Repair shops and small assembly plants press bearings and bushes in and out, set rivets, straighten shafts and do light stamping. They need a floor-standing hydraulic press with a C-shaped frame, open at the front and both sides, so that long or awkward work can go in from any of them. The operator often needs both hands for the work. The tallest work is 380 mm high and goes in with up to 150 mm of tooling. The setter must change both ends of the stroke without tools. Each user guards his own tools on site.

The press stands indoors on concrete, at 5 to 40 °C. We expect to sell 360 a year. Lower tools clamp in 14 mm T-slots to DIN 650, 180 mm apart. Upper tools take M12 screws 120 mm apart, in two rows 180 mm apart.

The maker is a machinery builder that cuts, bends, machines, welds and coats. Foundries, forges, moulders, heat treaters and hydraulic and electrical dealers supply it. Its milling machines take work up to about a metre long.

| Need | Target |
|---|---|
| Pressing force, adjustable | 400 kN |
| Return force, to strip tools | at least 70 kN |
| Stroke | at least 180 mm |
| Opening above the table | at least 530 mm |
| Ram axis to frame | at least 190 mm |
| Work surface | at least 450 x 350 mm |
| Passage for pressed-out parts | at least 90 mm diameter |
| Table height | at most 700 mm |
| Approach / full force / return speed | at least 16 / 5 / 24 mm/s |
| Dwell under force | adjustable to 8 s |
| Width x depth x height, without foot or hand control | at most 800 x 1,200 x 2,100 mm |
| Mass without oil | at most 1,200 kg |
| Supply | 400 V three-phase, 16 A socket |
| Life | 800,000 strokes, a quarter at full force, the rest at half or less |
| Power loss or burst hose | raised tool stays up |

## Design

**An open throat at 400 kN**

The open sides decide the frame. Four columns would carry the force in plain tension, but they would stand where the long work has to go. So I take a single column and accept bending. With the throat 220 deep and the column 580 deep, the force acts about half a metre from the column's middle.

Two side plates 20 thick, alone, would see 400,000/23,200 + 400,000 x 510 x 290/650e6 = 108 MPa at the throat edge. I could make them 30 thick, but that adds about 225 kg and breaks the mass limit. Instead I weld a 10 mm throat wall between them, right at the stretched edge. It brings the nominal stress down to about 66 MPa, taken at the row of cable holes in the right side. The wall bends forward near its top to meet the seat plate, and a loaded bend wants to straighten, so a 60 x 10 rib backs it. Both throat corners get a radius of 160. The lower one dips under the bed, which leaves the table its full depth.

Under the table, two ribs 30 x 220 span the 410 between the sides. With the whole force at mid-span each sees 200,000 x 410/4 over 242,000 mm³, or 85 MPa. They stand 130 apart, so pressed-out parts fall between them and are taken out through a round opening in the front plate.

Plate suits 360 frames a year: it is cut, bent where needed and MAG welded in S355. A casting would need a large pattern and thicker walls. The frame is too tall for our milling machines, so I don't rely on machining after welding. The seat plate, which carries the cylinder, is milled and bored first. The table then lies on 3 mm of poured epoxy and the guide housings sit in epoxy with 0.5 of play, both set true to the ram.

**Cylinder and pump**

A 140 bore would need 26 MPa for 400 kN, more than a 25 MPa gear pump gives. A 180 bore would slow the approach to 15 mm/s with the pump below. A 160 bore at 22 MPa gives 442 kN. The rod is 90, which leaves 13,744 mm² for the return: 82 kN at 6 MPa.

One pump stage of 16 cm³ at 22 MPa would need 8.4 kW in the oil alone, too much for a 16 A socket. A two-stage pump of 10 + 6 cm³ at 1,440 rpm gives 23 L/min. Above 8 MPa the large stage unloads, and the small one puts 3.2 kW into the oil at full pressure. A 4 kW motor covers both if the pump wastes less than 0.8 kW, to be checked on its data sheet.

The barrel is thick S355 tube, turned and honed, with a 20 mm wall: 22 x (200² + 160²)/(200² - 160²) = 100 MPa around it at the bore. A shoulder turned on it bears up against the seat plate, 442,000/3,940 = 112 MPa. The pressing force therefore never passes through screws. A loose flange with six M12 screws holds the shoulder up and carries only weight and return force. The gland and the welded cap are the solid stops, with 200 of travel between them.

The piston rod is C45, induction hardened, ground and chromed. Its lower shoulder pushes on a flange screwed to the platen. Four chromed rods of 35 keep the platen from turning and take side load. Two rods in one line would leave tilt across that line to the gland's bush and the piston's wear band. The rods are 400 long: at the bottom stop their ends stand 5 above the liners, so the liners stay fully in use.

**Where the oil and motor go**

On the roof, even a tank over the whole top would need 180 for its oil and 350 for the motor, which makes 2,345 high. Beside the press, the unit would break the width limit. The hollow column is free, so its foot becomes the tank, with side plates, throat wall and a bent pan as its walls. It holds about 90 L, and I fill 72, three minutes of pump flow. Motor, pump and valves are built on one lid that lifts out at the top once the covers are off. A clean-out opening in the rear gives access to the strainer.

**Holding the tool up, holding the force**

A valve on the manifold can't hold the ram if the hose below it bursts. So the counterbalance valve screws straight into the barrel's rod-side port. It costs 1 MPa on the return area, 14 kN of pressing force. For dwell, a pilot-operated check valve locks the pressing side while the pump idles, and a timer of 0 to 10 s starts the return. A gauge with a contact ends pressing at the set pressure.

**Hands full, stroke set by hand**

Two-hand buttons would be no use to someone holding the work, so a double pedal commands down and up. A sheet hood covers both treads against falling parts. Two inductive switches on a slotted rail sense the platen's side and set the ends of the stroke; each is moved by loosening one knob.

The emergency stop has its own yellow box on the front of the head, 1,500 above the floor. On the cabinet it would sit close beside the switch rail and behind a hanging switch cable, which hinder a quick hand.

**Making and assembling**

Table and platen are C45 plate, milled and ground. Turned parts are cut in one chucking wherever fits must agree. Top and rear covers, cabinet and pedal hood are laser-cut sheet, powder coated, and bent where they need folds. Pump, motor, valves, hoses, seals and electrics are bought with standard faces.

Weld the frame round the finished seat plate, relieve it by vibration, drill and paint. Build the cylinder, lift it in and clamp it. Fit guides and platen, then lower the table from the platen into its wet epoxy. Lower the power unit in behind the knee rib and move it forward onto its gasket. Hoses, cabinet, switches and pedal follow; then fill, bleed, set and test.

**Check against the brief**

- Force: 442 less 14 gives 428 kN, so friction must stay under 28 kN. To be tested.
- Return force: 82 kN, which leaves 12 kN for weight, friction and back pressure. To be tested.
- Stroke 200, opening 600: met.
- Ram axis to frame: 220 at the wall, 218 at the side plates level with the raised platen's face. Met. On the right the switch brackets reach in to 171, so they must move back and sense a flag on the platen.
- Work surface 500 x 400, passage 100, table height 600: met.
- Tool fixing: 14 mm T-slots 180 apart, M12 threads at 120 in two rows 180 apart. Met.
- Speeds: 19, 7 and 28 mm/s before pump leakage. Met on paper, to be timed.
- Dwell: the timer reaches 10 s; pressure loss in that time is to be tested.
- Size: 713 wide over feet and cabinet hinges, 1,104 deep from stop button to drain valve, 1,820 high. Met.
- Mass: 1,090 kg, summed from the pieces. Met, to be weighed.
- Supply: 4 kW on a 16 A plug. Met.
- Indoors at 5 to 40 °C: not shown. The oil's heating must be worked out; the model has no cooler.
- Life: I estimate a million strokes at full force and eight million at half, set by the welds. The duty uses 0.2 + 0.075 of that. Stresses and weld classes, also for the seat plate's and cap's welds, must still be worked out. To be tested.
- Power loss or burst hose: held by trapped oil. To be tested.

Some weak spots remain. Continuous full-force work would use up the frame in about a million strokes. I estimate 155 MPa at the throat radii and about 1 mm of opening at the jaws, so fine stamping dies need their own guides. The platen stops 400 above the table, and low work must be built up. A tool that bears only near the platen's edges needs its own top plate. Pressure overshoots the setting by an estimated 1.7 MPa, or 34 kN, and by more at settings below 8 MPa. That stays open: the relief valve, which can cap it, must move from behind the rear cover into reach. The pedal leaves hands free near open tools, so the user's guard is essential. This hazard isn't closed: the controls still need terminals for a guard switch.

Before release the reach to the emergency stop needs a trial, with a guard fitted, since a guard must leave the stop free. The model lacks the user's guard.

design.py (build123d, millimetres) builds the pieces and their assembly, and ends with product, the parts list, where each made piece names the folder of its shop programs. Its other words: bodies: what moves as one, the first standing still; joins: how the copies of a body hold; joints: a tree, each at 0 in the pose drawn; stops: copies that meet at the end of a range; cables: drawn only; order: each copy with the way it comes from, and how far; show: about six seconds of the product at work; carries: the load of its use; yearly: how many are made in a year; spec: the ratings, loads, sizes and flows of such a product; tolerances: datums, sizes and fits that matter, by piece. Part 1 of 3:

FILE: design.py
"""Hydraulic C-frame press, 400 kN, with four guide rods and a double pedal."""
from math import pi, radians, sin, tan

from build123d import *


# Frame; the ram's axis is x = y = 0
WIDTH, HEIGHT, FRONT_Y, BACK_Y, THROAT = 450, 1815, -195, 800, 220
SIDE_T, PLATE_T, PLATE_R, SHEET_T, SHEET_R = 20, 10, 25, 2, 2.5
INNER, JAW_Y = WIDTH - 2 * SIDE_T, FRONT_Y + PLATE_T
HEAD_Z, HAUNCH_Y, HAUNCH_Z, HAUNCH_R = 1385, -40, 1290, 160
KNEE_Z, KNEE_ANGLE = 1270, 8
KNEE_RIB_W, KNEE_RIB_DROP = 60, 15  # a rib behind the bend keeps the loaded throat wall from flexing at its welds
SEAT_T, SEAT_BORE, SEAT_SPOT, SPOT_ROOM, BED_T, BED_REAR = 60, 204.5, 2, 4, 40, 190
# No machine here takes the welded frame, so table and guide housings are set true to the ram on a layer of epoxy
BEDDING, HOUSING_PLAY = 3, 0.5
RELIEF_R, RELIEF_DEPTH = 160, 82  # an arc under the bed eases the throat's lower corner
RIB_H, RIB_T, RIB_Y = 220, 30, 80
CLAMP_HOLES, CLAMP_POCKET = (120, 320), (18, 8)  # hold the seat plate on the mill before it is welded in
LIFT_D, LIFT_AT = 50, (250, HEIGHT - 70)  # lifting eye
FOOT_W, TOE_H, FOOT_H, ARCH_H, PAD_L = 85, 65, 160, 35, 170
SLUG_D, SLUG_Z = 200, 230
PAD_YS = (JAW_Y, BACK_Y - PLATE_T - PAD_L)
GUSSET_YS = (PAD_YS[0] + PAD_L, PAD_YS[1] - PLATE_T, BACK_Y - PLATE_T)
GAUGE_X, GAUGE_Z, GAUGE_PCD = -90, 1730, 116  # EN 837 gauge, size 100
GAUGE_ZERO, GAUGE_SWEEP, GAUGE_SET = 225, 270, 80  # degrees
STEM_D, STEM_PITCH, STEM_DROP, STEM_END = 20.955, 1.814, 30, -77  # its G1/2 B back stem
NAME_SIZE, NAME_Z, NAME_HOLES = (400, 100), 1595, (380, 80)
STOP_AT, STOP_BOX, STOP_PITCH, STOP_SPIGOT = (60, 1500), 45, 84, (24, PLATE_T + 5)  # on the head, clear of switch rail and cables
WARNING_SIZE, WARNING_Z, LABEL_T = (200, 100), 915, 0.5

# Table and platen
TABLE_W, TABLE_D, TABLE_Z, PLATEN_Z = 500, 400, 600, 1075
TABLE_PLATE, GROUND = 40, 0.25  # ground off each face
TABLE_T = TABLE_PLATE - 2 * GROUND
SLOT_Y, SLOT_W, SLOT_DEPTH, TEE_W, TEE_H = 90, 14, 23, 25, 9  # DIN 650 T-slot 14
TABLE_HOLES, TABLE_CBORE = (420, 290), (18, 12)
TOOL_PITCH, TOOL_THREAD = 120, 12  # two rows of four threads in the platen take the upper tool
DROP_D, PLUG_D, PLUG_T, PLUG_THREAD, PLUG_PLAY = 100, 120, 20, 8, 0.3
PLUG_CORE = (99, 35)  # lets the plug bear the full force
BED_Z, SEAT_Z = TABLE_Z - TABLE_T - BEDDING - BED_T, HEAD_Z + SEAT_SPOT
STROKE, RISE = 200, 165  # fully raised, the open height is 600
FALL = STROKE - RISE

# Guides
GUIDES, GUIDE_D, GUIDE_L, GUIDE_FIT = (280, 250), 35, 400, 0.08
COLLAR_D, COLLAR_T, COLLAR_FLOOR, COLLAR_PCD, COLLAR_SINK = 70, 25, 10, 54, 23.4
HOUSING_D, HOUSING_T, HOUSING_PCD = 80, 20, 65
HOUSING_SEAT, HOUSING_L, HOUSING_BORE = 50, SEAT_T - SEAT_SPOT, 36
LINER_D, LINER_L, LINER_PRESS = 39, 60, 0.065  # ISO 3547 bush in an H7 seat
WIPER_LIP, WIPER_H, WIPER_MOUTH, WIPER_SEAT = 2, 5, 5.5, 8  # ISO 6195 A housings; mouth and seat are so much larger than the rod
NIPPLE_Z, NIPPLE_THREAD, GREASE_WAY = -10, 8, 3  # DIN 71412 nipple M6

# Cylinder
ROD_D, ROD_FIT, SPIGOT_FIT, EDGE = 90, 0.1, 0.05, 1
FLANGE_D, FLANGE_T, FLANGE_PCD = 260, 35, 241
GLAND_D, GLAND_T, HUB_D, HUB_T = 190, 35, 170, 35
HUB_PCD, HUB_RELIEF, ROD_THREAD, ROD_RELIEF = 120, (62, 6), 60, (57, 5)  # M60 x 2
BORE, BARREL_D, WELD_GAP = 160, 200, 0.4
REGISTER, SHOULDER, SHOULDER_R = (204, 135), (224, 25), 4  # diameter, length; the shoulder bears the force under the seat plate
FLANGE_PLAY, FLANGE_GAP = 0.5, 0.3  # the flange is a loose ring that clamps the shoulder up
CAP_BEVEL = (19, 11)  # groove for a weld through the whole wall: across the wall, along the axis
GLAND_L, GLAND_THREAD, GLAND_THREAD_TOP, GLAND_RELIEF = 125, 170, 73, (165, 6)  # M170 x 3
GLAND_BORE, BUSH_D, BUSH_L, BUSH_PRESS = 90.5, 95, 60, 0.09  # ISO 3547 bush in an H7 seat
PIN_HOLE, PIN_PCD, ROD_PIN_PCD = (10, 12), 150, 36  # for pin spanners on gland and rod
CUP_GROOVE, GLAND_GROOVE = (105, 20, 30.5), (157.4, 103, 109.2)  # diameter, from, to
BACK_UP_T = 1.4  # ISO 3601-4 rings under the O-rings of gland and piston; their grooves have the width of ISO 3601-2
BARREL_THREAD_L, BARREL_RELIEF, LEAD_IN, ROD_LEAD_IN = 42, (171, 8), (166, 6), (1.5, 5)
SEAL_BORE, BARREL_PORT, RAMP = 163, 113, (118.5, 123)  # the piston's seals pass the port in the wider bore, then a ramp
PISTON_D, PISTON_L, PISTON_NOSE, PISTON_BORE, NUT_RECESS = 159.4, 86, (150, 31), 65, (120, 12)
PISTON_CUPS, PISTON_BAND, BAND_PLAY = [(145, 35, 45), (145, 68, 78)], (157, 49, 64), 0.1
# The cap's hub keeps the weld clear of the end plate's bending, and its spigot keeps the piston clear of the weld
CAP_T, CAP_HUB, CAP_SPIGOT, CAP_HOLLOW, CAP_R, CAP_WAY_Y = 35, 28, 21, 146, 10, 50
PORT, PORT_STUD, PORT_THREAD, PORT_DEPTH, PORT_SPOT, OIL_WAY = 18, 12, 14.5, 17, (30, 1.5), 10  # ISO 9974 M18 x 1.5
BARREL_Z = SEAT_Z - FLANGE_T
GLAND_Z = BARREL_Z - GLAND_T
PISTON_Z = GLAND_Z + GLAND_L + FALL
BARREL_L = PISTON_Z + RISE + PISTON_L + CAP_SPIGOT - BARREL_Z
CAP_L, CAP_PORT_Z, SHOULDER_Z = CAP_HUB + CAP_T, CAP_HUB + CAP_T / 2, FLANGE_T - SHOULDER[1]
ROD_L, ROD_TAIL = PISTON_Z - PLATEN_Z - HUB_T, HUB_T - 1  # between the shoulders; lower thread
ROD_SEAT, ROD_TOP = ROD_L + PISTON_L - NUT_RECESS[1] - 4, ROD_L + PISTON_L - NUT_RECESS[1] + 20
ROD_GROOVE = (59.4, ROD_L + 23, ROD_L + 29.2)

# Tank and power unit
TANK_Z, TANK_TOP, RIM_W, GASKET_T, GASKET_SQUEEZE, LID_T = 80, 500, 45, 3, 0.5, 12
LID_ROOM, LID_INSET = 12, 28  # from the walls: to the lid, clear of the rim's welds, and to its screws
TANK_L = BACK_Y - THROAT - 2 * PLATE_T
TANK_Y, LID_Z = THROAT + PLATE_T + TANK_L / 2, TANK_TOP + GASKET_T - GASKET_SQUEEZE + LID_T
LID_SIZE, LID_R, RIM_WINDOW, RIM_R = (INNER - 2 * LID_ROOM, TANK_L - 2 * LID_ROOM), 8, (INNER - 2 * RIM_W, TANK_L - 2 * RIM_W), 20
LID_HOLES = [(x * (INNER - 2 * LID_INSET) / 6, y * (TANK_L - 2 * LID_INSET) / 4) for x in (-3, -1, 1, 3) for y in range(-2, 3) if abs(x) == 3 or abs(y) == 2]
DRAIN_Y, LEVEL_X, LEVEL_ZS, TAP_Z = BACK_Y - 100, -170, (313, 440), 130
HATCH_D, HATCH_PCD, HATCH_HOLE, HATCH_Z = 280, 250, 220, 300  # clean-out opening, through which the strainer is changed
MOTOR_Y, MOTOR_PCD, BELL_D, BELL_T, BELL_L = 385, 215, 180, 15, 130  # IEC 112M B5
PUMP_HOLES, PUMP_L, PUMP_PORT_Y = (96, 71.5), 160, 25  # group 2 two-stage gear pump
BLOCK, BLOCK_Y, BLOCK_HOLES, BLOCK_PORT_Z, BLOCK_PORT_Y = (80, 100, 60), 610, (56, 76), 32, 15
VALVE_PORTS = {"P": (0, -10.4), "T": (0, 10.4), "A": (-8.8, 0), "B": (8.7, 0)}  # ISO 4401-03
VALVE_HOLES, VALVE_WAY, MODULE_T = [(-21.5, 15.5), (19, 16.25), (19, -16.25), (-21.5, -15.5)], 7, 40  # ISO 4401-03
BREATHER_AT, BREATHER_THREAD, RETURN_L, RETURN_BORE, ELBOW = (-130, 710), 27, 300, 12, 15
MOTOR_Z, VALVE_Z = LID_Z + BELL_T, LID_Z + BLOCK[2] + 3 * MODULE_T
PUMP_END = MOTOR_Z - BELL_L - PUMP_L
ADAPTER_L, TEE_L, BALANCE_L, TEST_PORT = 40, 45, 80, 15  # fittings and the valve on the cylinder

# Covers
TOP_MID, REAR_MID = (JAW_Y + BACK_Y) / 2, (TANK_TOP + HEIGHT) / 2
TOP_YS, REAR_ZS = [TOP_MID + 300 * (k - 1.5) for k in range(4)], [REAR_MID + 410 * (k - 1.5) for k in range(4)]
VENT, VENT_GRID, VENT_ZS = (80, 8), (110, 20, 3, 8), (REAR_MID - 400, REAR_MID + 400)
KEYHOLE, GRIP, FILL_WINDOW, FILL_Z = 12, (100, 30), (120, 130), 590  # the rear cover hangs on its slackened screws
SCREW_X = (WIDTH - SIDE_T) / 2

# Stroke switches
RAIL_X, RAIL_Y, RAIL_Z, RAIL_L, RAIL_W, RAIL_WALL, RAIL_R = 310, 240, 1160, 500, 30, 2, 3
RAIL_SLOT, STANDOFF_PITCH, STANDOFF_D = (334, 6.4), 450, 25
STANDOFF_L = RAIL_X - RAIL_W / 2 - WIDTH / 2 - 0.5
SPIGOT_D, SPIGOT_END = 16, RAIL_X + RAIL_W / 2 - RAIL_WALL - WIDTH / 2  # backs the rail's outer wall under the screw
KNOB_ZS, SENSOR_DROP, SENSOR_Y, EAR_X, BRACKET_H, BRACKET_T = (1202, 1052), 24, -38, -30, 54, 3
RAIL_NUT, KEY_D, KEY_DROP, KEY_PRESS = (22, 30), 6, 32, 0.03  # a pin below each knob runs in the slot and keeps the bracket square

# Cabinet and pedal
CABINET_Y, CABINET_Z, CABINET_L, CABINET_H, CABINET_D, CABINET_LIP = 300, 1080, 400, 496, 166, 30
CABINET_HOLES, CLINCH_HOLE = (300, 420), 8.75
ROOF_LIP, DOOR_GAP, DOOR_FLANGE, DOOR_SEAL, SEAL_W, SEAL_T = 20, 2, 15, (390, 486), 10, 3
BUTTONS = {"Lamp": (50, 110), "Selector": (120, 110), "Start": (50, 40)}
BUTTON_HOLE, LEGEND_SIZE, LEGEND_UP, HINGE_ZS, DOOR_SCREW_Y = 22.5, (30, 14), 30, (-165, 165), 380
DIN_Y, DIN_L, DIN_ZS = 215, 290, (140, 0, -140)  # EN 60715 rail 35 x 7.5
EARTH_AT, FRAME_EARTH, DOOR_EARTH, EARTH_WINDOW = (110, -200), (200, -210), (70, -200), 24
GLAND_X, GLAND_YS, ENTRY_Z, ENTRY_THREAD = 70, range(46, 355, 44), 775, 16
PEDAL_X, PEDAL_Y, PEDAL_W, PEDAL_D, PEDAL_H, PEDAL_T, HOOD_D, PEDAL_FOOT = 390, -340, 200, 100, 108, 3, 95, 4
TREADLE_X, TREADLE_YS, SWITCH_Y, PEDAL_HOLES, PEDAL_ENTRY_Z, PEDAL_LABEL = 45, (-25, -75), -8, (88, -16), 45, (40, 28)

# Middle lines of the bent sections
KNEE_RISE = HEAD_Z - KNEE_Z - PLATE_T / 2 * sin(radians(KNEE_ANGLE))
WALL_PATH = [(0, TANK_Z - KNEE_Z), (0, 0), (-KNEE_RISE * tan(radians(KNEE_ANGLE)), KNEE_RISE)]
PAN_PATH = [(-TANK_L - PLATE_T / 2, 0), (0, 0), (0, TANK_TOP - TANK_Z - PLATE_T / 2)]
MID = SHEET_T / 2
CABINET_PATH = [(CABINET_D - MID, CABINET_L - CABINET_LIP), (CABINET_D - MID, CABINET_L - MID), (MID, CABINET_L - MID),
                (MID, MID), (CABINET_D - MID, MID), (CABINET_D - MID, CABINET_LIP)]
BRACKET_PATH = [(RAIL_W / 2, -BRACKET_T / 2), (EAR_X, -BRACKET_T / 2), (EAR_X, SENSOR_Y - 16)]
ROOF_PATH = [(0, MID), (CABINET_D - MID, MID), (CABINET_D - MID, SHEET_T - ROOF_LIP)]
DOOR_H = CABINET_H + 4 * SHEET_T
DOOR_PATH = [(SHEET_T - DOOR_FLANGE, -DOOR_H / 2), (MID, -DOOR_H / 2), (MID, DOOR_H / 2), (SHEET_T - DOOR_FLANGE, DOOR_H / 2)]
HOOD_PATH = [(-PEDAL_D, PEDAL_T / 2), (-PEDAL_T / 2, PEDAL_T / 2), (-PEDAL_T / 2, PEDAL_H - PEDAL_T / 2), (-HOOD_D, PEDAL_H - PEDAL_T / 2)]

PITCH = {4: 0.7, 5: 0.8, 6: 1, 8: 1.25, 10: 1.5, 12: 1.75}
TAP_DRILL = {4: 3.3, 5: 4.2, 6: 5, 8: 6.8, 10: 8.5, 12: 10.2}
CLEAR = {4: 4.5, 5: 5.5, 6: 6.6, 8: 9, 10: 11, 12: 13.5}
TAP_DEPTH = {5: 12, 6: 13, 8: 16, 10: 22, 12: 24}  # blind threads
BASE = (Align.CENTER, Align.CENTER, Align.MIN)
FRONT, SIDE, DOWN = Rot(90, 0, 0), Plane.YZ.location, Rot(180, 0, 0)
REAR, LEFT = Rot(-90, 0, 0), Rot(0, 0, 180) * SIDE


def grid(pitch):
    return [(x * pitch[0] / 2, y * pitch[1] / 2) for x, y in ((-1, -1), (1, -1), (1, 1), (-1, 1))]


def circle(pcd, count, start=0):
    return [tuple(place.position)[:2] for place in PolarLocations(pcd / 2, count, start).local_locations]


def round_guides(pcd):
    return [(x + u, y + v) for x, y in grid(GUIDES) for u, v in circle(pcd, 4, 45)]


def disc(d, z0, z1, mode=Mode.ADD):
    with Locations((0, 0, z0)):
        Cylinder(d / 2, z1 - z0, align=BASE, mode=mode)


def bore(d, z0, z1):
    disc(d, z0, z1, Mode.SUBTRACT)


def cone(d0, d1, z0, z1, mode=Mode.ADD):
    with Locations((0, 0, z0)):
        Cone(d0 / 2, d1 / 2, z1 - z0, align=BASE, mode=mode)


def block(w, d, z0, z1, at=(0, 0), mode=Mode.ADD):
    with Locations((*at, z0)):
        Box(w, d, z1 - z0, align=BASE, mode=mode)


def hexagon(across, z0, z1, plane=Plane.XY, mode=Mode.ADD):
    with BuildSketch(plane.offset(z0)) as flats:
        RegularPolygon(across / 2, 6, major_radius=False)
    extrude(flats.sketch, z1 - z0, mode=mode)


def groove(d, z0, z1):
    add(make_ring(d, 2 * d, z0, z1), mode=Mode.SUBTRACT)


def holes(d, points):
    with Locations(*points):
        Hole(d / 2)


def tapped(size):
    """A blind thread, down from the current locations."""
    bore(size, -TAP_DEPTH[size], 0)
    bore(TAP_DRILL[size], -TAP_DEPTH[size] - 3 * PITCH[size], 0)


def port():
    bore(PORT, -PORT_THREAD, 0)
    bore(PORT - 1.5, -PORT_DEPTH, 0)


def side_port(d, z, depth):
    """A spot-faced port in the back of a round piece, and its oil way."""
    with Locations(Pos(0, d / 2 - PORT_SPOT[1], z) * REAR):
        bore(PORT_SPOT[0], 0, PORT_SPOT[1])
        port()
        bore(OIL_WAY, -depth, 0)


def wiper_groove(rod, z):
    return rod + WIPER_SEAT, z + WIPER_LIP, z + WIPER_LIP + WIPER_H


def wiper_housing(rod, z):
    bore(rod + WIPER_MOUTH, z, z + WIPER_LIP)
    bore(*wiper_groove(rod, z))


def clamp_hole():
    d, depth = CLAMP_POCKET
    CounterBoreHole(CLEAR[10] / 2, d / 2, depth)
    with Locations((0, 0, -depth)):
        CounterSinkHole(CLEAR[10] / 2, d / 2, counter_sink_angle=118)


def rims(part, *corners):
    """The circular edges at these (diameter, z)."""
    return [e for e in part.edges().filter_by(GeomType.CIRCLE) for d, z in corners
            if abs(2 * e.radius - d) < 0.01 and (e.arc_center - Vector(0, 0, z)).length < 0.01]


def section(path, t, r):
    """The section of a bent plate, from its middle line."""
    with BuildSketch() as strip:
        with BuildLine():
            FilletPolyline(*path, radius=r + t / 2)
        trace(line_width=t)
    return strip.sketch.clean()


def make_ring(inside, outside, z0, z1):
    with BuildPart() as p:
        with BuildSketch(Plane.XY.offset(z0)):
            Circle(outside / 2)
            Circle(inside / 2, mode=Mode.SUBTRACT)
        extrude(amount=z1 - z0)
    return p.part


# Frame

def make_left_side_plate():
    relief_y, relief_z = THROAT - RELIEF_R, BED_Z - RELIEF_DEPTH + RELIEF_R
    with BuildPart() as p:
        with BuildSketch() as s:
            Polygon((JAW_Y, 0), (BACK_Y, 0), (BACK_Y, HEIGHT), (JAW_Y, HEIGHT), (JAW_Y, HEAD_Z), (HAUNCH_Y, HEAD_Z),
                    (THROAT, HAUNCH_Z), (THROAT, relief_z), (relief_y, BED_Z), (JAW_Y, BED_Z), align=None)
            fillet(s.vertices().sort_by_distance((THROAT, HAUNCH_Z))[0], HAUNCH_R)
            with Locations((relief_y, relief_z)):
                Circle(RELIEF_R, mode=Mode.SUBTRACT)
        extrude(amount=SIDE_T)
        holes(LIFT_D, [LIFT_AT])
        with Locations(*[Pos(y, HEIGHT, SIDE_T / 2) * REAR for y in TOP_YS], *[Pos(BACK_Y, z, SIDE_T / 2) * SIDE for z in REAR_ZS]):
            tapped(6)
    return p.part


STANDOFFS = [(RAIL_Y, RAIL_Z + k * STANDOFF_PITCH / 2) for k in (-1, 1)]
CABINET_BOLTS = [(CABINET_Y + CABINET_L / 2 + y, CABINET_Z + z) for y, z in grid(CABINET_HOLES)]
ENTRIES = [(CABINET_Y + y, ENTRY_Z) for y in GLAND_YS[:4]]


def make_right_side_plate():
    with BuildPart() as p:
        add(make_left_side_plate())
        holes(8, STANDOFFS + CABINET_BOLTS)
        holes(ENTRY_THREAD, ENTRIES)  # M16 x 1.5 for cable glands
        with Locations((CABINET_Y + FRAME_EARTH[0], CABINET_Z + FRAME_EARTH[1], SIDE_T)):
            tapped(5)
    return p.part


def make_front_plate():
    half = [(INNER / 2, ARCH_H), (INNER / 2, 0), (WIDTH / 2 + FOOT_W, 0), (WIDTH / 2 + FOOT_W, TOE_H), (WIDTH / 2, FOOT_H),
            (WIDTH / 2, BED_Z + BED_T + 1)]
    with BuildPart() as p:
        with BuildSketch():
            Polygon(*half, *[(-x, z) for x, z in reversed(half)], align=None)
        extrude(amount=PLATE_T)
        holes(SLUG_D, [(0, SLUG_Z)])
    return p.part


GAUGE_SCREWS = [(GAUGE_X + x, GAUGE_Z - HEAD_Z + z) for x, z in circle(GAUGE_PCD, 3, 90)]
NAME_SCREWS = [(x, NAME_Z - HEAD_Z + z) for x, z in grid(NAME_HOLES)]
STOP_SCREWS = [(STOP_AT[0] + k * STOP_PITCH / 2, STOP_AT[1] - HEAD_Z) for k in (-1, 1)]


def make_head_plate():
    with BuildPart() as p:
        block(WIDTH, HEIGHT - HEAD_Z, 0, PLATE_T, (0, (HEIGHT - HEAD_Z) / 2))
        holes(102, [(GAUGE_X, GAUGE_Z - HEAD_Z)])
        holes(STOP_SPIGOT[0] + 1, [(STOP_AT[0], STOP_AT[1] - HEAD_Z)])
        holes(4, GAUGE_SCREWS + NAME_SCREWS + STOP_SCREWS)
    return p.part


def make_throat_wall():
    with BuildPart() as p:
        extrude(section(WALL_PATH, PLATE_T, PLATE_R), INNER / 2, both=True)
    return p.part


def make_knee_rib():
    with BuildPart() as p:
        block(INNER, KNEE_RIB_W, 0, PLATE_T)
    return p.part


def make_bed_layer(thickness):
    with BuildPart() as p:
        block(WIDTH, BED_REAR - JAW_Y, -thickness, 0, (0, (BED_REAR + JAW_Y) / 2))
        Hole(DROP_D / 2 + 5)
    return p.part


def make_bed_plate():
    with BuildPart() as p:
        add(make_bed_layer(BED_T))
        with Locations(*grid(TABLE_HOLES)):
            tapped(10)
    return p.part


def make_table_bedding():
    with BuildPart() as p:
        add(make_bed_layer(BEDDING))
        holes(CLEAR[10], grid(TABLE_HOLES))
    return p.part


def make_bed_rib():
    with BuildPart() as p:
        block(INNER, RIB_H, 0, RIB_T)
    return p.part


def make_seat_plate():
    with BuildPart() as p:
        block(INNER, THROAT + PLATE_T - JAW_Y, 0, SEAT_T, (0, (THROAT + PLATE_T + JAW_Y) / 2))
        Hole(SEAT_BORE / 2)
        with Locations(*[Pos(at) * DOWN for at in grid(CLAMP_HOLES)]):
            clamp_hole()
        bore(FLANGE_D + SPOT_ROOM, 0, SEAT_SPOT)
        chamfer(rims(p, (SEAT_BORE, SEAT_SPOT)), SHOULDER_R)
        with Locations(*[Pos(*at, SEAT_SPOT) * DOWN for at in grid(GUIDES)]):
            bore(HOUSING_D + SPOT_ROOM, 0, SEAT_SPOT)
            CounterSinkHole((HOUSING_SEAT + HOUSING_PLAY) / 2, (HOUSING_SEAT + HOUSING_PLAY) / 2 + EDGE, counter_sink_angle=90)
        with Locations(*[Pos(*at, SEAT_SPOT) * DOWN for at in circle(FLANGE_PCD, 6)]):
            tapped(12)
        with Locations(*[Pos(*at, SEAT_SPOT) * DOWN for at in round_guides(HOUSING_PCD)]):
            tapped(6)
    return p.part

def make_foot_gusset():
    with BuildPart() as p:
        with BuildSketch():
            Polygon((0, 0), (FOOT_W, 0), (FOOT_W, TOE_H), (0, FOOT_H), align=None)
        extrude(amount=PLATE_T)
    return p.part


def make_foot_pad():
    with BuildPart() as p:
        block(FOOT_W, PAD_L, 0, PLATE_T)
        Hole(9)  # for an M16 floor anchor
    return p.part


DRAIN_X, PAN_Z, HATCH_SCREWS = DRAIN_Y - BACK_Y + PLATE_T / 2, TANK_Z + PLATE_T / 2, circle(HATCH_PCD, 8, 22.5)

PAN_THREADS = [(PORT, LEVEL_X, TAP_Z), *[(10, LEVEL_X, z) for z in LEVEL_ZS], *[(8, x, HATCH_Z + z) for x, z in HATCH_SCREWS]]


def make_tank_pan():
    with BuildPart() as p:
        extrude(section(PAN_PATH, PLATE_T, PLATE_R), INNER / 2, both=True)
        with Locations(Pos(DRAIN_X, 0) * FRONT):
            bore(PORT, -PLATE_T, PLATE_T)
        for d, x, z in [(HATCH_HOLE, 0, HATCH_Z), *PAN_THREADS]:
            with Locations(Pos(0, z - PAN_Z, x) * SIDE):
                bore(d, -PLATE_T, PLATE_T)
    return p.part


def make_clean_out_cover():
    with BuildPart() as p:
        disc(HATCH_D, 0, PLATE_T)
        holes(CLEAR[8], HATCH_SCREWS)
    return p.part


def make_clean_out_gasket():
    with BuildPart() as p:
        add(make_ring(HATCH_HOLE, HATCH_D, 0, GASKET_T))
        holes(CLEAR[8], HATCH_SCREWS)
    return p.part


def make_tank_rim():
    with BuildPart() as p:
        with BuildSketch():
            Rectangle(INNER, TANK_L)
            RectangleRounded(*RIM_WINDOW, RIM_R, mode=Mode.SUBTRACT)
        extrude(amount=PLATE_T)
        holes(8, LID_HOLES)
    return p.part


def make_tank_gasket():
    with BuildPart() as p:
        with BuildSketch():
            RectangleRounded(*LID_SIZE, LID_R)
            RectangleRounded(*RIM_WINDOW, RIM_R, mode=Mode.SUBTRACT)
        extrude(amount=GASKET_T)
        holes(CLEAR[8], LID_HOLES)
    return p.part


MOTOR_BOLTS = [(x, MOTOR_Y - TANK_Y + y) for x, y in circle(MOTOR_PCD, 4, 45)]
BLOCK_BOLTS = [(x, BLOCK_Y - TANK_Y + y) for x, y in grid(BLOCK_HOLES)]
FILLER = (BREATHER_AT[0], BREATHER_AT[1] - TANK_Y)


def make_tank_lid():
    with BuildPart() as p:
        with BuildSketch():
            RectangleRounded(*LID_SIZE, LID_R)
            with Locations((0, BLOCK_Y - TANK_Y)):
                SlotCenterToCenter(2 * BLOCK_PORT_Y, 36, rotation=90, mode=Mode.SUBTRACT)
        extrude(amount=LID_T)
        holes(BELL_D + 2, [(0, MOTOR_Y - TANK_Y)])
        holes(CLEAR[8], LID_HOLES)
        holes(12, MOTOR_BOLTS)
        holes(8, BLOCK_BOLTS)
        holes(BREATHER_THREAD, [FILLER])
    return p.part


def make_top_cover():
    with BuildPart() as p:
        block(WIDTH, BACK_Y - JAW_Y, 0, SHEET_T, (0, TOP_MID))
        holes(CLEAR[6], [(x, y) for x in (-SCREW_X, SCREW_X) for y in TOP_YS])
    return p.part


def make_rear_cover():
    with BuildPart() as p:
        with BuildSketch():
            with Locations((0, REAR_MID)):
                RectangleRounded(WIDTH, HEIGHT - TANK_TOP, 3)
            with Locations(*[(0, z) for z in VENT_ZS]), GridLocations(*VENT_GRID):
                SlotOverall(*VENT, mode=Mode.SUBTRACT)
            with Locations(*[(x * VENT_GRID[0], REAR_MID) for x in (-1, 1)]):
                SlotOverall(*GRIP, mode=Mode.SUBTRACT)
            with Locations((BREATHER_AT[0], FILL_Z)):
                RectangleRounded(*FILL_WINDOW, GRIP[1] / 2, mode=Mode.SUBTRACT)
            with Locations(*[(x, z - KEYHOLE) for x in (-SCREW_X, SCREW_X) for z in REAR_ZS]):
                Circle(KEYHOLE / 2, mode=Mode.SUBTRACT)
                SlotCenterPoint((0, KEYHOLE / 2), (0, KEYHOLE), CLEAR[6], mode=Mode.SUBTRACT)
        extrude(amount=SHEET_T)
    return p.part


def make_label(size):
    with BuildPart() as p:
        with BuildSketch():
            RectangleRounded(*size, size[1] / 20)
        extrude(amount=LABEL_T)
    return p.part


def make_name_plate():
    with BuildPart() as p:
        with BuildSketch():
            RectangleRounded(*NAME_SIZE, 2)
        extrude(amount=SHEET_T)
        holes(CLEAR[4], grid(NAME_HOLES))
    return p.part


# Table, platen and guides

def make_table():
    """The working face is z = 0, the plate lies below it; so too for the platen."""
    with BuildPart() as p:
        block(TABLE_W, TABLE_D, -TABLE_T, 0)
        for y in (-SLOT_Y, SLOT_Y):
            block(TABLE_W, SLOT_W, -SLOT_DEPTH, 0, (0, y), Mode.SUBTRACT)
            block(TABLE_W, TEE_W, -SLOT_DEPTH, TEE_H - SLOT_DEPTH, (0, y), Mode.SUBTRACT)
        CounterBoreHole(DROP_D / 2, PLUG_D / 2, PLUG_T)
        with Locations(*grid(TABLE_HOLES)):
            CounterBoreHole(CLEAR[10] / 2, TABLE_CBORE[0] / 2, TABLE_CBORE[1])
    return p.part


def make_centre_plug():
    with BuildPart() as p:
        disc(PLUG_D - PLUG_PLAY, 0, PLUG_T)
        disc(PLUG_CORE[0], -PLUG_CORE[1], 0)
        chamfer(rims(p, (PLUG_D - PLUG_PLAY, 0), (PLUG_D - PLUG_PLAY, PLUG_T), (PLUG_CORE[0], -PLUG_CORE[1])), EDGE)
        with Locations((0, 0, PLUG_T)):
            tapped(PLUG_THREAD)  # for a lifting screw
    return p.part


HUB_SCREWS, TOOL_HOLES = circle(HUB_PCD, 8), [(TOOL_PITCH * (k - 1.5), y) for y in (-SLOT_Y, SLOT_Y) for k in range(4)]


def make_platen():
    with BuildPart() as p:
        block(TABLE_W, TABLE_D, -TABLE_T, 0)
        with Locations(*TOOL_HOLES):
            tapped(TOOL_THREAD)
        with Locations(*HUB_SCREWS):
            CounterBoreHole(CLEAR[10] / 2, TABLE_CBORE[0] / 2, TABLE_CBORE[1])
        with Locations(*[Pos(x, y, -TABLE_T) * DOWN for x, y in round_guides(COLLAR_PCD)]):
            tapped(6)
    return p.part


def make_guide_rod():
    with BuildPart() as p:
        disc(GUIDE_D - GUIDE_FIT, 0, GUIDE_L)
        chamfer(p.edges().filter_by(GeomType.CIRCLE), EDGE)
        with Locations(DOWN):
            tapped(10)
    return p.part


def make_guide_collar():
    with BuildPart() as p:
        disc(COLLAR_D, 0, COLLAR_T)
        bore(GUIDE_D, COLLAR_FLOOR, COLLAR_T)
        chamfer(rims(p, (COLLAR_D, 0), (COLLAR_D, COLLAR_T), (GUIDE_D, COLLAR_T)), EDGE)
        with Locations(DOWN):
            CounterSinkHole(CLEAR[10] / 2, COLLAR_SINK / 2, counter_sink_angle=90)
        holes(CLEAR[6], circle(COLLAR_PCD, 4, 45))
    return p.part


def make_guide_housing():
    with BuildPart() as p:
        disc(HOUSING_D, -HOUSING_T, 0)
        disc(HOUSING_SEAT - SPIGOT_FIT, 0, HOUSING_L)
        Hole(HOUSING_BORE / 2)
        bore(LINER_D, HOUSING_L - LINER_L - EDGE, HOUSING_L)
        chamfer(rims(p, (HOUSING_D, -HOUSING_T), (HOUSING_D, 0), (HOUSING_SEAT - SPIGOT_FIT, HOUSING_L), (LINER_D, HOUSING_L)), EDGE)
        holes(CLEAR[6], circle(HOUSING_PCD, 4, 45))
        wiper_housing(GUIDE_D, -HOUSING_T)
        with Locations(Pos(0, HOUSING_D / 2, NIPPLE_Z) * REAR):
            bore(6, -NIPPLE_THREAD, 0)
            bore(TAP_DRILL[6], -NIPPLE_THREAD - 3 * PITCH[6], 0)
            bore(GREASE_WAY, -HOUSING_D / 2, 0)
    return p.part


# Cylinder

def make_barrel():
    relief_end = BARREL_THREAD_L + BARREL_RELIEF[1]
    with BuildPart() as p:
        disc(BARREL_D, 0, BARREL_L - CAP_BEVEL[1])
        cone(BARREL_D, BARREL_D - 2 * CAP_BEVEL[0], BARREL_L - CAP_BEVEL[1], BARREL_L)
        disc(REGISTER[0], 0, REGISTER[1])
        disc(SHOULDER[0], SHOULDER_Z, FLANGE_T)
        fillet(rims(p, (REGISTER[0], FLANGE_T)), SHOULDER_R)
        chamfer(rims(p, REGISTER, (REGISTER[0], 0), (SHOULDER[0], SHOULDER_Z)), EDGE)
        Hole(BORE / 2)
        bore(GLAND_THREAD, 0, BARREL_THREAD_L)
        bore(BARREL_RELIEF[0], BARREL_THREAD_L, relief_end)
        cone(LEAD_IN[0], SEAL_BORE, relief_end, relief_end + LEAD_IN[1], Mode.SUBTRACT)
        bore(SEAL_BORE, relief_end, RAMP[0])
        cone(SEAL_BORE, BORE, *RAMP, Mode.SUBTRACT)
        side_port(REGISTER[0], BARREL_PORT, BARREL_D / 4)
    return p.part


def make_barrel_flange():
    top = FLANGE_T - FLANGE_GAP
    with BuildPart() as p:
        disc(FLANGE_D, 0, top)
        Hole((REGISTER[0] + FLANGE_PLAY) / 2)
        bore(SHOULDER[0] + FLANGE_PLAY, SHOULDER_Z, top)
        chamfer(rims(p, (FLANGE_D, 0), (FLANGE_D, top), (REGISTER[0] + FLANGE_PLAY, SHOULDER_Z)), EDGE / 2)
        holes(CLEAR[12], circle(FLANGE_PCD, 6))
    return p.part


def make_cylinder_cap():
    with BuildPart() as p:
        disc(BARREL_D, CAP_BEVEL[1], CAP_L)
        cone(BARREL_D - 2 * CAP_BEVEL[0], BARREL_D, 0, CAP_BEVEL[1])
        disc(BORE - WELD_GAP, -CAP_SPIGOT, 0)
        bore(CAP_HOLLOW, -CAP_SPIGOT, CAP_HUB)
        fillet(rims(p, (CAP_HOLLOW, CAP_HUB)), CAP_R)
        chamfer(rims(p, (BARREL_D, CAP_L), (BORE - WELD_GAP, -CAP_SPIGOT)), EDGE)
        with Locations((0, CAP_WAY_Y)):
            bore(OIL_WAY, CAP_HUB, CAP_PORT_Z)
        side_port(BARREL_D, CAP_PORT_Z, BARREL_D / 2 - CAP_WAY_Y + OIL_WAY / 2)
    return p.part


def make_gland():
    with BuildPart() as p:
        disc(GLAND_D, 0, GLAND_T)
        disc(GLAND_THREAD, GLAND_T, GLAND_THREAD_TOP)
        disc(SEAL_BORE - ROD_FIT, GLAND_THREAD_TOP, GLAND_L)
        Hole(GLAND_BORE / 2)
        bore(BUSH_D, GLAND_L - BUSH_L - EDGE, GLAND_L)
        chamfer(rims(p, (GLAND_D, 0), (BUSH_D, GLAND_L)), EDGE)
        chamfer(rims(p, (GLAND_THREAD, GLAND_THREAD_TOP), (SEAL_BORE - ROD_FIT, GLAND_L)), 2 * EDGE)
        groove(GLAND_RELIEF[0], GLAND_T, GLAND_T + GLAND_RELIEF[1])
        groove(*GLAND_GROOVE)
        wiper_housing(ROD_D, 0)
        bore(*CUP_GROOVE)
        with Locations(*circle(PIN_PCD, 4, 45)):
            bore(PIN_HOLE[0], 0, PIN_HOLE[1])
    return p.part


def make_piston():
    with BuildPart() as p:
        disc(PISTON_NOSE[0], 0, PISTON_NOSE[1])
        disc(PISTON_D, PISTON_NOSE[1], PISTON_L)
        Hole(PISTON_BORE / 2)
        bore(NUT_RECESS[0], PISTON_L - NUT_RECESS[1], PISTON_L)
        chamfer(rims(p, (PISTON_NOSE[0], 0), (PISTON_D, PISTON_NOSE[1]), (PISTON_D, PISTON_L)), EDGE)
        chamfer(rims(p, (PISTON_BORE, 0)), 1.5 * EDGE)
        for seat in (*PISTON_CUPS, PISTON_BAND):
            groove(*seat)
    return p.part


def make_piston_rod():
    with BuildPart() as p:
        disc(ROD_THREAD, -ROD_TAIL, ROD_TOP)
        disc(ROD_D - ROD_FIT, 0, ROD_L - ROD_LEAD_IN[1])
        cone(ROD_D - ROD_FIT, ROD_D - ROD_FIT - 2 * ROD_LEAD_IN[0], ROD_L - ROD_LEAD_IN[1], ROD_L)
        disc(PISTON_BORE - SPIGOT_FIT, ROD_L, ROD_SEAT)
        chamfer(rims(p, (ROD_THREAD, -ROD_TAIL), (ROD_THREAD, ROD_TOP)), 1.5 * EDGE)
        chamfer(rims(p, (ROD_D - ROD_FIT, 0), (PISTON_BORE - SPIGOT_FIT, ROD_SEAT)), EDGE)
        fillet(rims(p, (PISTON_BORE - SPIGOT_FIT, ROD_L)), EDGE)
        groove(ROD_RELIEF[0], -ROD_RELIEF[1], 0)
        groove(ROD_RELIEF[0], ROD_SEAT, ROD_SEAT + ROD_RELIEF[1])
        groove(*ROD_GROOVE)
        with Locations(*circle(ROD_PIN_PCD, 2)):
            bore(PIN_HOLE[0], -ROD_TAIL, PIN_HOLE[1] - ROD_TAIL)
    return p.part


def make_rod_flange():
    with BuildPart() as p:
        disc(HUB_D, 0, HUB_T)
        Hole(ROD_THREAD / 2)
        bore(HUB_RELIEF[0], 0, HUB_RELIEF[1])
        chamfer(rims(p, (HUB_D, 0), (HUB_D, HUB_T)), EDGE)
        with Locations(*[Pos(at) * DOWN for at in HUB_SCREWS]):
            tapped(10)
    return p.part


def make_manifold():
    with BuildPart() as p:
        block(*BLOCK[:2], 0, BLOCK[2])
        holes(CLEAR[8], grid(BLOCK_HOLES))
        with Locations(*[(x, y, BLOCK[2]) for x, y in VALVE_HOLES]):
            tapped(5)
        holes(VALVE_WAY, [VALVE_PORTS["P"], VALVE_PORTS["T"]])
        with Locations(VALVE_PORTS["A"], VALVE_PORTS["B"]):
            bore(VALVE_WAY, BLOCK_PORT_Z - OIL_WAY / 2 - 2, BLOCK[2])
        with Locations(*[Pos(0, y) * DOWN for y in (-BLOCK_PORT_Y, BLOCK_PORT_Y)]):
            port()
        with Locations(Pos(BLOCK[0] / 2, 0, BLOCK_PORT_Z) * SIDE, Pos(-BLOCK[0] / 2, 0, BLOCK_PORT_Z) * LEFT):
            port()
            bore(OIL_WAY, VALVE_PORTS["B"][0] - BLOCK[0] / 2, 0)
    return p.part


def make_return_pipe():
    with BuildPart() as p:
        disc(PORT, 0, RETURN_L)
        Hole(RETURN_BORE / 2)
        chamfer(rims(p, (PORT, RETURN_L)), EDGE)
    return p.part


# Stroke switches, cabinet and pedal

def make_switch_rail():
    with BuildPart() as p:
        with BuildSketch():
            RectangleRounded(RAIL_W, RAIL_W, RAIL_R)
            RectangleRounded(RAIL_W - 2 * RAIL_WALL, RAIL_W - 2 * RAIL_WALL, RAIL_R - RAIL_WALL, mode=Mode.SUBTRACT)
        extrude(amount=RAIL_L / 2, both=True)
        with BuildSketch(Plane.XZ):
            SlotCenterToCenter(*RAIL_SLOT, rotation=90)
        extrude(amount=RAIL_W, mode=Mode.SUBTRACT)
        with Locations(*[Pos(0, 0, z - RAIL_Z) * SIDE for _, z in STANDOFFS]):
            Hole(CLEAR[8] / 2)
            bore(SPIGOT_D + 0.5, -RAIL_W / 2, 0)
    return p.part


def make_standoff():
    with BuildPart() as p:
        disc(STANDOFF_D, 0, STANDOFF_L)
        disc(SPIGOT_D, STANDOFF_L, SPIGOT_END)
        chamfer(rims(p, (STANDOFF_D, 0), (STANDOFF_D, STANDOFF_L), (SPIGOT_D, SPIGOT_END)), EDGE / 2)
        Hole(CLEAR[8] / 2)
    return p.part


def make_switch_bracket():
    with BuildPart() as p:
        extrude(section(BRACKET_PATH, BRACKET_T, BRACKET_T), BRACKET_H / 2, both=True)
        holes(CLEAR[6], [Pos(0, 0, SENSOR_DROP - 10) * FRONT])
        holes(KEY_D - KEY_PRESS, [Pos(0, 0, SENSOR_DROP - 10 - KEY_DROP) * FRONT])
        holes(18.5, [Pos(0, SENSOR_Y, -10) * SIDE])
    return p.part


def make_rail_nut():
    with BuildPart() as p:
        with BuildSketch():
            RectangleRounded(*RAIL_NUT, 2)
        extrude(amount=PLATE_T)
        Hole(3)
    return p.part


DIN_STUDS = [(DIN_Y + k * (DIN_L / 2 - 12), z) for z in DIN_ZS for k in (-1, 1)]

def make_cabinet():
    with BuildPart() as p:
        extrude(section(CABINET_PATH, SHEET_T, SHEET_R), CABINET_H / 2, both=True)
        with Locations(*[Pos(x, 0, z) * REAR for x, z in BUTTONS.values()]):
            bore(BUTTON_HOLE, 0, SHEET_T)
        with Locations(*[Pos(0, CABINET_L / 2 + y, z) * SIDE for y, z in grid(CABINET_HOLES)]):
            bore(CLEAR[8], 0, SHEET_T)
        with Locations(*[Pos(0, y, z) * SIDE for y, z in DIN_STUDS + [EARTH_AT]]):
            bore(5, 0, SHEET_T)
        with Locations(Pos(0, *FRAME_EARTH) * SIDE):
            bore(EARTH_WINDOW, 0, SHEET_T)
        with Locations(*[Pos(CABINET_D, DOOR_SCREW_Y, z) * SIDE for z in HINGE_ZS]):
            bore(CLINCH_HOLE, -SHEET_T, 0)
    return p.part

def make_cabinet_roof():
    """Its lip closes the frame on which the door seals; the corners are welded shut."""
    lip = CABINET_L - 2 * CABINET_LIP - 1
    with BuildPart() as p:
        with BuildSketch(Plane.XZ):
            RectangleRounded(CABINET_D, CABINET_L, SHEET_R + SHEET_T, align=(Align.MIN, Align.CENTER))
            with Locations((CABINET_D, 0)):
                Rectangle(2 * (SHEET_R + 2 * SHEET_T), lip + 2 * SHEET_T, mode=Mode.SUBTRACT)
        extrude(amount=-SHEET_T)
        extrude(section(ROOF_PATH, SHEET_T, SHEET_R), lip / 2, both=True)
    return p.part


def make_gland_plate():
    with BuildPart() as p:
        add(make_cabinet_roof())
        holes(16.5, [Pos(GLAND_X, 0, y - CABINET_L / 2) * FRONT for y in GLAND_YS])
    return p.part


def make_cabinet_door():
    """Its flanges stiffen it and lap over roof and gland plate."""
    with BuildPart() as p:
        extrude(section(DOOR_PATH, SHEET_T, SHEET_R), CABINET_L / 2, both=True)
        holes(CLEAR[6] + 1.4, [Pos(0, z, CABINET_L / 2 - DOOR_SCREW_Y) * SIDE for z in HINGE_ZS])
        holes(5, [Pos(0, DOOR_EARTH[1], CABINET_L / 2 - DOOR_EARTH[0]) * SIDE])
    return p.part


def make_door_seal():
    with BuildPart() as p:
        with BuildSketch():
            Rectangle(*DOOR_SEAL)
            offset(amount=-SEAL_W, mode=Mode.SUBTRACT)
        extrude(amount=-SEAL_T)
    return p.part


PEDAL_FEET = [*[(k * (PEDAL_W / 2 - 20), 15 - PEDAL_D) for k in (-1, 0, 1)], (0, -35),
              *[(k * (PEDAL_W / 2 - 30), PEDAL_HOLES[1]) for k in (-1, 1)]]  # the rear pair stands under the hood's heavy back
TREADLE_SCREWS = [(x, y) for x in (-TREADLE_X, TREADLE_X) for y in TREADLE_YS]


def make_pedal_hood():
    """Floor, back and a roof over the whole of both treadles."""
    with BuildPart() as p:
        extrude(section(HOOD_PATH, PEDAL_T, PEDAL_T), PEDAL_W / 2, both=True)
        fillet(p.edges().filter_by(Axis.Y).filter_by_position(Axis.X, -PEDAL_D, -HOOD_D), PEDAL_T)
        for d, points in ((CLEAR[4], TREADLE_SCREWS), (CLEAR[5], [(k * PEDAL_HOLES[0], PEDAL_HOLES[1]) for k in (-1, 0, 1)])):
            with Locations(*[Pos(y, 0, x) * REAR for x, y in points]):
                bore(d, 0, PEDAL_T)
        holes(16.5, [Pos(0, PEDAL_ENTRY_Z) * SIDE])
    return p.part


# Bought fasteners and seals

HEX_KEY = {4: 3, 5: 4, 6: 5, 8: 6, 10: 8, 12: 10}


def make_cap_screw(d, length):
    with BuildPart() as p:
        disc({5: 8.5, 6: 10, 8: 13, 10: 16, 12: 18}[d], 0, d)
        chamfer(p.edges().sort_by(Axis.Z)[-1], d / 10)
        disc(d, -length, 0)
        hexagon(HEX_KEY[d], 0.45 * d, d, mode=Mode.SUBTRACT)
    return p.part


def make_button_screw(d, length):
    with BuildPart() as p:
        disc({4: 7.6, 6: 10.5}[d], 0, 0.55 * d)
        fillet(p.edges().sort_by(Axis.Z)[-1], 0.45 * d)
        disc(d, -length, 0)
        hexagon(HEX_KEY[d] * 0.8, 0.2 * d, d, mode=Mode.SUBTRACT)
    return p.part


def make_sunk_screw():
    with BuildPart() as p:
        Cone(5, 11.2, 6.2, align=(Align.CENTER, Align.CENTER, Align.MAX))
        disc(10, -25, 0)
        hexagon(6, -4, 0, mode=Mode.SUBTRACT)
    return p.part


def make_hex_bolt(d, length, across, head):
    with BuildPart() as p:
        hexagon(across, 0, head)
        disc(d, -length, 0)
    return p.part


def make_nut(d, across, height):
    with BuildPart() as p:
        hexagon(across, 0, height)
        Hole(d / 2)
    return p.part


def make_clinch_nut():
    with BuildPart() as p:
        disc(11, 0, 4)
        disc(CLINCH_HOLE, -0.9, 0)
        Hole(3)
    return p.part


def make_pin(d, z0, z1):
    with BuildPart() as p:
        disc(d, z0, z1)
    return p.part


def make_o_ring(inside, cord):
    with BuildPart() as p:
        Torus((inside + cord) / 2, cord / 2)
    return p.part


def make_u_cup(inside, outside, height):
    """Its lips face +z and stand 0.5 proud on both sides."""
    a, b = inside / 2, outside / 2
    with BuildPart() as p:
        with BuildSketch(Plane.XZ):
            Polygon((a, 0), (b, 0), (b + 0.5, height), (b - 2, height), ((a + b) / 2, height / 2), (a + 2, height), (a - 0.5, height), align=None)
        revolve()
    return p.part


def make_wiper(rod):
    """Its lip stands out of the housing's mouth, toward -z."""
    a, b, top = rod / 2, (rod + WIPER_SEAT) / 2, WIPER_LIP + WIPER_H
    with BuildPart() as p:
        with BuildSketch(Plane.XZ):
            Polygon((a - 0.5, 0), (a + 1, 0), (a + 2.5, WIPER_LIP), (b, WIPER_LIP), (b, top), (a, top), align=None)
        revolve()
    return p.part


def make_grease_nipple():
    with BuildPart() as p:
        disc(6, -5.5, 0)
        hexagon(7, 0, 3)
        disc(4.5, 3, 6)
        with Locations((0, 0, 7)):
            Sphere(3.25)
    return p.part


def make_wear_band():
    inside, z0, z1 = PISTON_BAND
    with BuildPart() as p:
        add(make_ring(inside, BORE - BAND_PLAY, z0 + 0.1, z1 - 0.1))
        block(10, 3, z0, z1, (BORE / 2, 0), Mode.SUBTRACT)
    return p.part


def make_piston_nut():
    with BuildPart() as p:
        add(make_ring(ROD_THREAD, 84, 0, 18))
        with PolarLocations(42, 4):
            Box(7, 8, 18, align=BASE, mode=Mode.SUBTRACT)
    return p.part


# Bought hydraulic units

def make_motor():
    with BuildPart() as p:
        disc(250, 0, 12)
        disc(180, -4, 0)
        disc(170, 12, 70)
        disc(195, 70, 290)
        with PolarLocations(100, 24):
            block(20, 4, 70, 290)
        disc(222, 290, 350)
        block(60, 110, 130, 240, (125, 0))
        with Locations(*circle(MOTOR_PCD, 4, 45)):
            bore(14.5, 0, 12)
        bore(28.1, -4, 40)
        bore(48.1, 19.9, 40.1)
    return p.part


def make_shaft(d, key, length):
    """A keyed shaft end along +z, with its journal below."""
    with BuildPart() as p:
        disc(d, -20, length)
        disc(d + 20, -40, -20)
        block(6, key, 15, length, (d / 2, 0))
    return p.part


def make_coupling():
    with BuildPart() as p:
        disc(65, -110, -15)
        for d, key, z0, z1 in ((28, 8, -62, -15), (18, 6, -110, -78)):
            bore(d, z0, z1)
            block(6.4, key, z0, z1, (d / 2, 0), Mode.SUBTRACT)
    return p.part


def make_bell_housing():
    with BuildPart() as p:
        disc(250, -BELL_T, 0)
        disc(BELL_D, -BELL_L, 0)
        bore(180.05, -5, 0)
        bore(160, BELL_T - BELL_L, 0)
        Hole(36.55 / 2)
        holes(CLEAR[12], circle(MOTOR_PCD, 4, 45))
        holes(8, grid(PUMP_HOLES))
    return p.part


def make_pump():
    with BuildPart() as p:
        block(115, 90, -15, 0)
        block(76, 100, -PUMP_L, -15)
        disc(36.5, 0, 5)
        bore(18.1, -40, 5)
        bore(38.1, -40.1, -19.9)
        holes(CLEAR[8], grid(PUMP_HOLES))
        with Locations((0, PUMP_PORT_Y)):
            bore(PORT, -PUMP_L, PORT_THREAD - PUMP_L)
        with Locations((0, -PUMP_PORT_Y)):
            bore(BREATHER_THREAD, -PUMP_L, PORT_THREAD - PUMP_L)
    return p.part


def make_canister(d, length):
    """A strainer or a breather on an M27 x 2 stud."""
    with BuildPart() as p:
        disc(BREATHER_THREAD, -PORT_STUD, 0)
        hexagon(32, 0, 14)
        disc(d, 14, length)
        fillet(p.edges().sort_by(Axis.Z)[-1], 5)
        bore(20, -PORT_STUD, length - 10)
        with Locations(*[Pos(0, 0, z) * SIDE for z in range(28, length - 15, 20)]):
            Hole(6)
    return p.part


def make_level_glass():
    pitch = LEVEL_ZS[1] - LEVEL_ZS[0]
    with BuildPart() as p:
        with BuildSketch():
            SlotCenterToCenter(pitch, 36, rotation=90)
        extrude(amount=18)
        holes(10.5, [(0, -pitch / 2), (0, pitch / 2)])
    return p.part


def make_drain_valve():
    with BuildPart() as p:
        disc(PORT, -PORT_STUD, 0)
        hexagon(24, 0, 8)
        block(26, 26, 8, 34)
        bore(OIL_WAY, -PORT_STUD, 8)
        with Locations(Pos(0, 0, 21) * REAR):
            disc(14, 0, 45)
            disc(8, -20, 0)
            block(50, 12, -24, -20)
            bore(OIL_WAY, 13, 45)
    return p.part


def make_module(adjuster):
    with BuildPart() as p:
        block(90, 46, 0, MODULE_T)
        with Locations(Pos(45, 0, MODULE_T / 2) * SIDE):
            disc(24, 0, 30)
            disc(adjuster, 30, 50)
        holes(VALVE_WAY, VALVE_PORTS.values())
        holes(CLEAR[5], VALVE_HOLES)
    return p.part


def make_valve():
    with BuildPart() as p:
        block(70, 46, 0, 51)
        with Locations(Pos(0, 0, 25) * SIDE):
            disc(45, -100, 100)
        for x in (-60, 60):
            block(30, 28, 45, 85, (x, 0))
        holes(CLEAR[5], VALVE_HOLES)
        with Locations(*VALVE_PORTS.values()):
            bore(VALVE_WAY, 0, 12)
    return p.part


def make_elbow():
    """An adjustable stud elbow; its outlet faces +y."""
    with BuildPart() as p:
        block(2 * ELBOW, 2 * ELBOW + 10, 0, 2 * ELBOW, (0, 5))
        disc(PORT, -PORT_STUD, 0)
        bore(OIL_WAY + 2, -PORT_STUD, ELBOW + OIL_WAY - 3)
        with Locations(Pos(0, 0, ELBOW) * REAR):
            bore(OIL_WAY, 0, ELBOW)
            bore(PORT, ELBOW + 10 - PORT_THREAD, ELBOW + 10)
    return p.part


def make_in_line(across, length, test_port=False):
    """A straight fitting or valve, from a stud to a port."""
    with BuildPart() as p:
        hexagon(across, 3, length)
        disc(PORT + 6, 0, 3)
        disc(PORT, -PORT_STUD, 0)
        Hole(OIL_WAY / 2)
        bore(PORT, length - PORT_THREAD, length)
        if test_port:
            with Locations(Pos(0, 0, TEST_PORT) * REAR):
                bore(10, 6.5, across / 2)
                bore(3, 0, across / 2)
    return p.part


def hose_ends(path):
    return [Plane(origin=a, z_dir=Vector(b) - Vector(a)) for a, b in (path[:2], path[:-3:-1])]


def make_hose(path, outside=17, inside=OIL_WAY, radius=90, stud=(PORT, PORT_STUD), across=24):
    with BuildPart() as p:
        with BuildLine() as line:
            FilletPolyline(*path, radius=radius)
        with BuildSketch(hose_ends(path)[0]):
            Circle(outside / 2)
            Circle(inside / 2, mode=Mode.SUBTRACT)
        sweep(path=line.wire())
        for end in hose_ends(path):
            hexagon(across, 0, across / 2, end)
            with Locations(end):
                disc(stud[0], -stud[1], 0)
                disc(outside + 4, 0, 1.5 * across)
                bore(inside, -stud[1], 1.5 * across)
    return p.part


ELBOW_X, ELBOW_Y, ELBOW_Z = BLOCK[0] / 2 + ELBOW, BLOCK_Y + ELBOW + 10, LID_Z + BLOCK_PORT_Z
CAP_PORT = Vector(0, BARREL_D / 2 - PORT_SPOT[1], BARREL_Z + BARREL_L + CAP_PORT_Z)
ROD_PORT = Vector(0, REGISTER[0] / 2 - PORT_SPOT[1], BARREL_Z + BARREL_PORT)
GAUGE_PORT = (GAUGE_X, FRONT_Y - STEM_END + 12, GAUGE_Z - STEM_DROP)
HOSES = {
    **{name: [(x, ELBOW_Y, ELBOW_Z), (x, 765, ELBOW_Z), (x, 765, end.Z), (0, 320, end.Z), (0, end.Y + length, end.Z)]
       for name, x, end, length in (("Press hose", -ELBOW_X, CAP_PORT, TEE_L), ("Lift hose", ELBOW_X, ROD_PORT, BALANCE_L))},
    "Pump hose": [(0, MOTOR_Y + PUMP_PORT_Y, PUMP_END), (0, MOTOR_Y + PUMP_PORT_Y, 110), (0, BLOCK_Y - BLOCK_PORT_Y, 110),
                  (0, BLOCK_Y - BLOCK_PORT_Y, LID_Z - ADAPTER_L)]}
GAUGE_LINE = [(-TEST_PORT, CAP_PORT.Y + TEST_PORT, CAP_PORT.Z), (-115, CAP_PORT.Y + TEST_PORT, CAP_PORT.Z), (-115, -62, CAP_PORT.Z),
              (GAUGE_X, -62, GAUGE_PORT[2]), GAUGE_PORT]


def make_gauge_case():
    with BuildPart() as p:
        disc(132, 0, 3)
        disc(100, -45, 3)
        disc(104, 3, 18)
        fillet(p.edges().sort_by(Axis.Z)[-1], 5)
        bore(86, 0, 18)
        holes(4.8, circle(GAUGE_PCD, 3, 90))
        hexagon(22, STEM_END + 20, -45, Plane((0, -STEM_DROP, 0)))
        with Locations((0, -STEM_DROP)):
            disc(STEM_D, STEM_END, STEM_END + 20)
    return p.part


def make_gauge_adapter():
    with BuildPart() as p:
        hexagon(27, -12, 18)
        bore(STEM_D, -1, 18)
        bore(10, -12, -3)
        Hole(1.5)
    return p.part
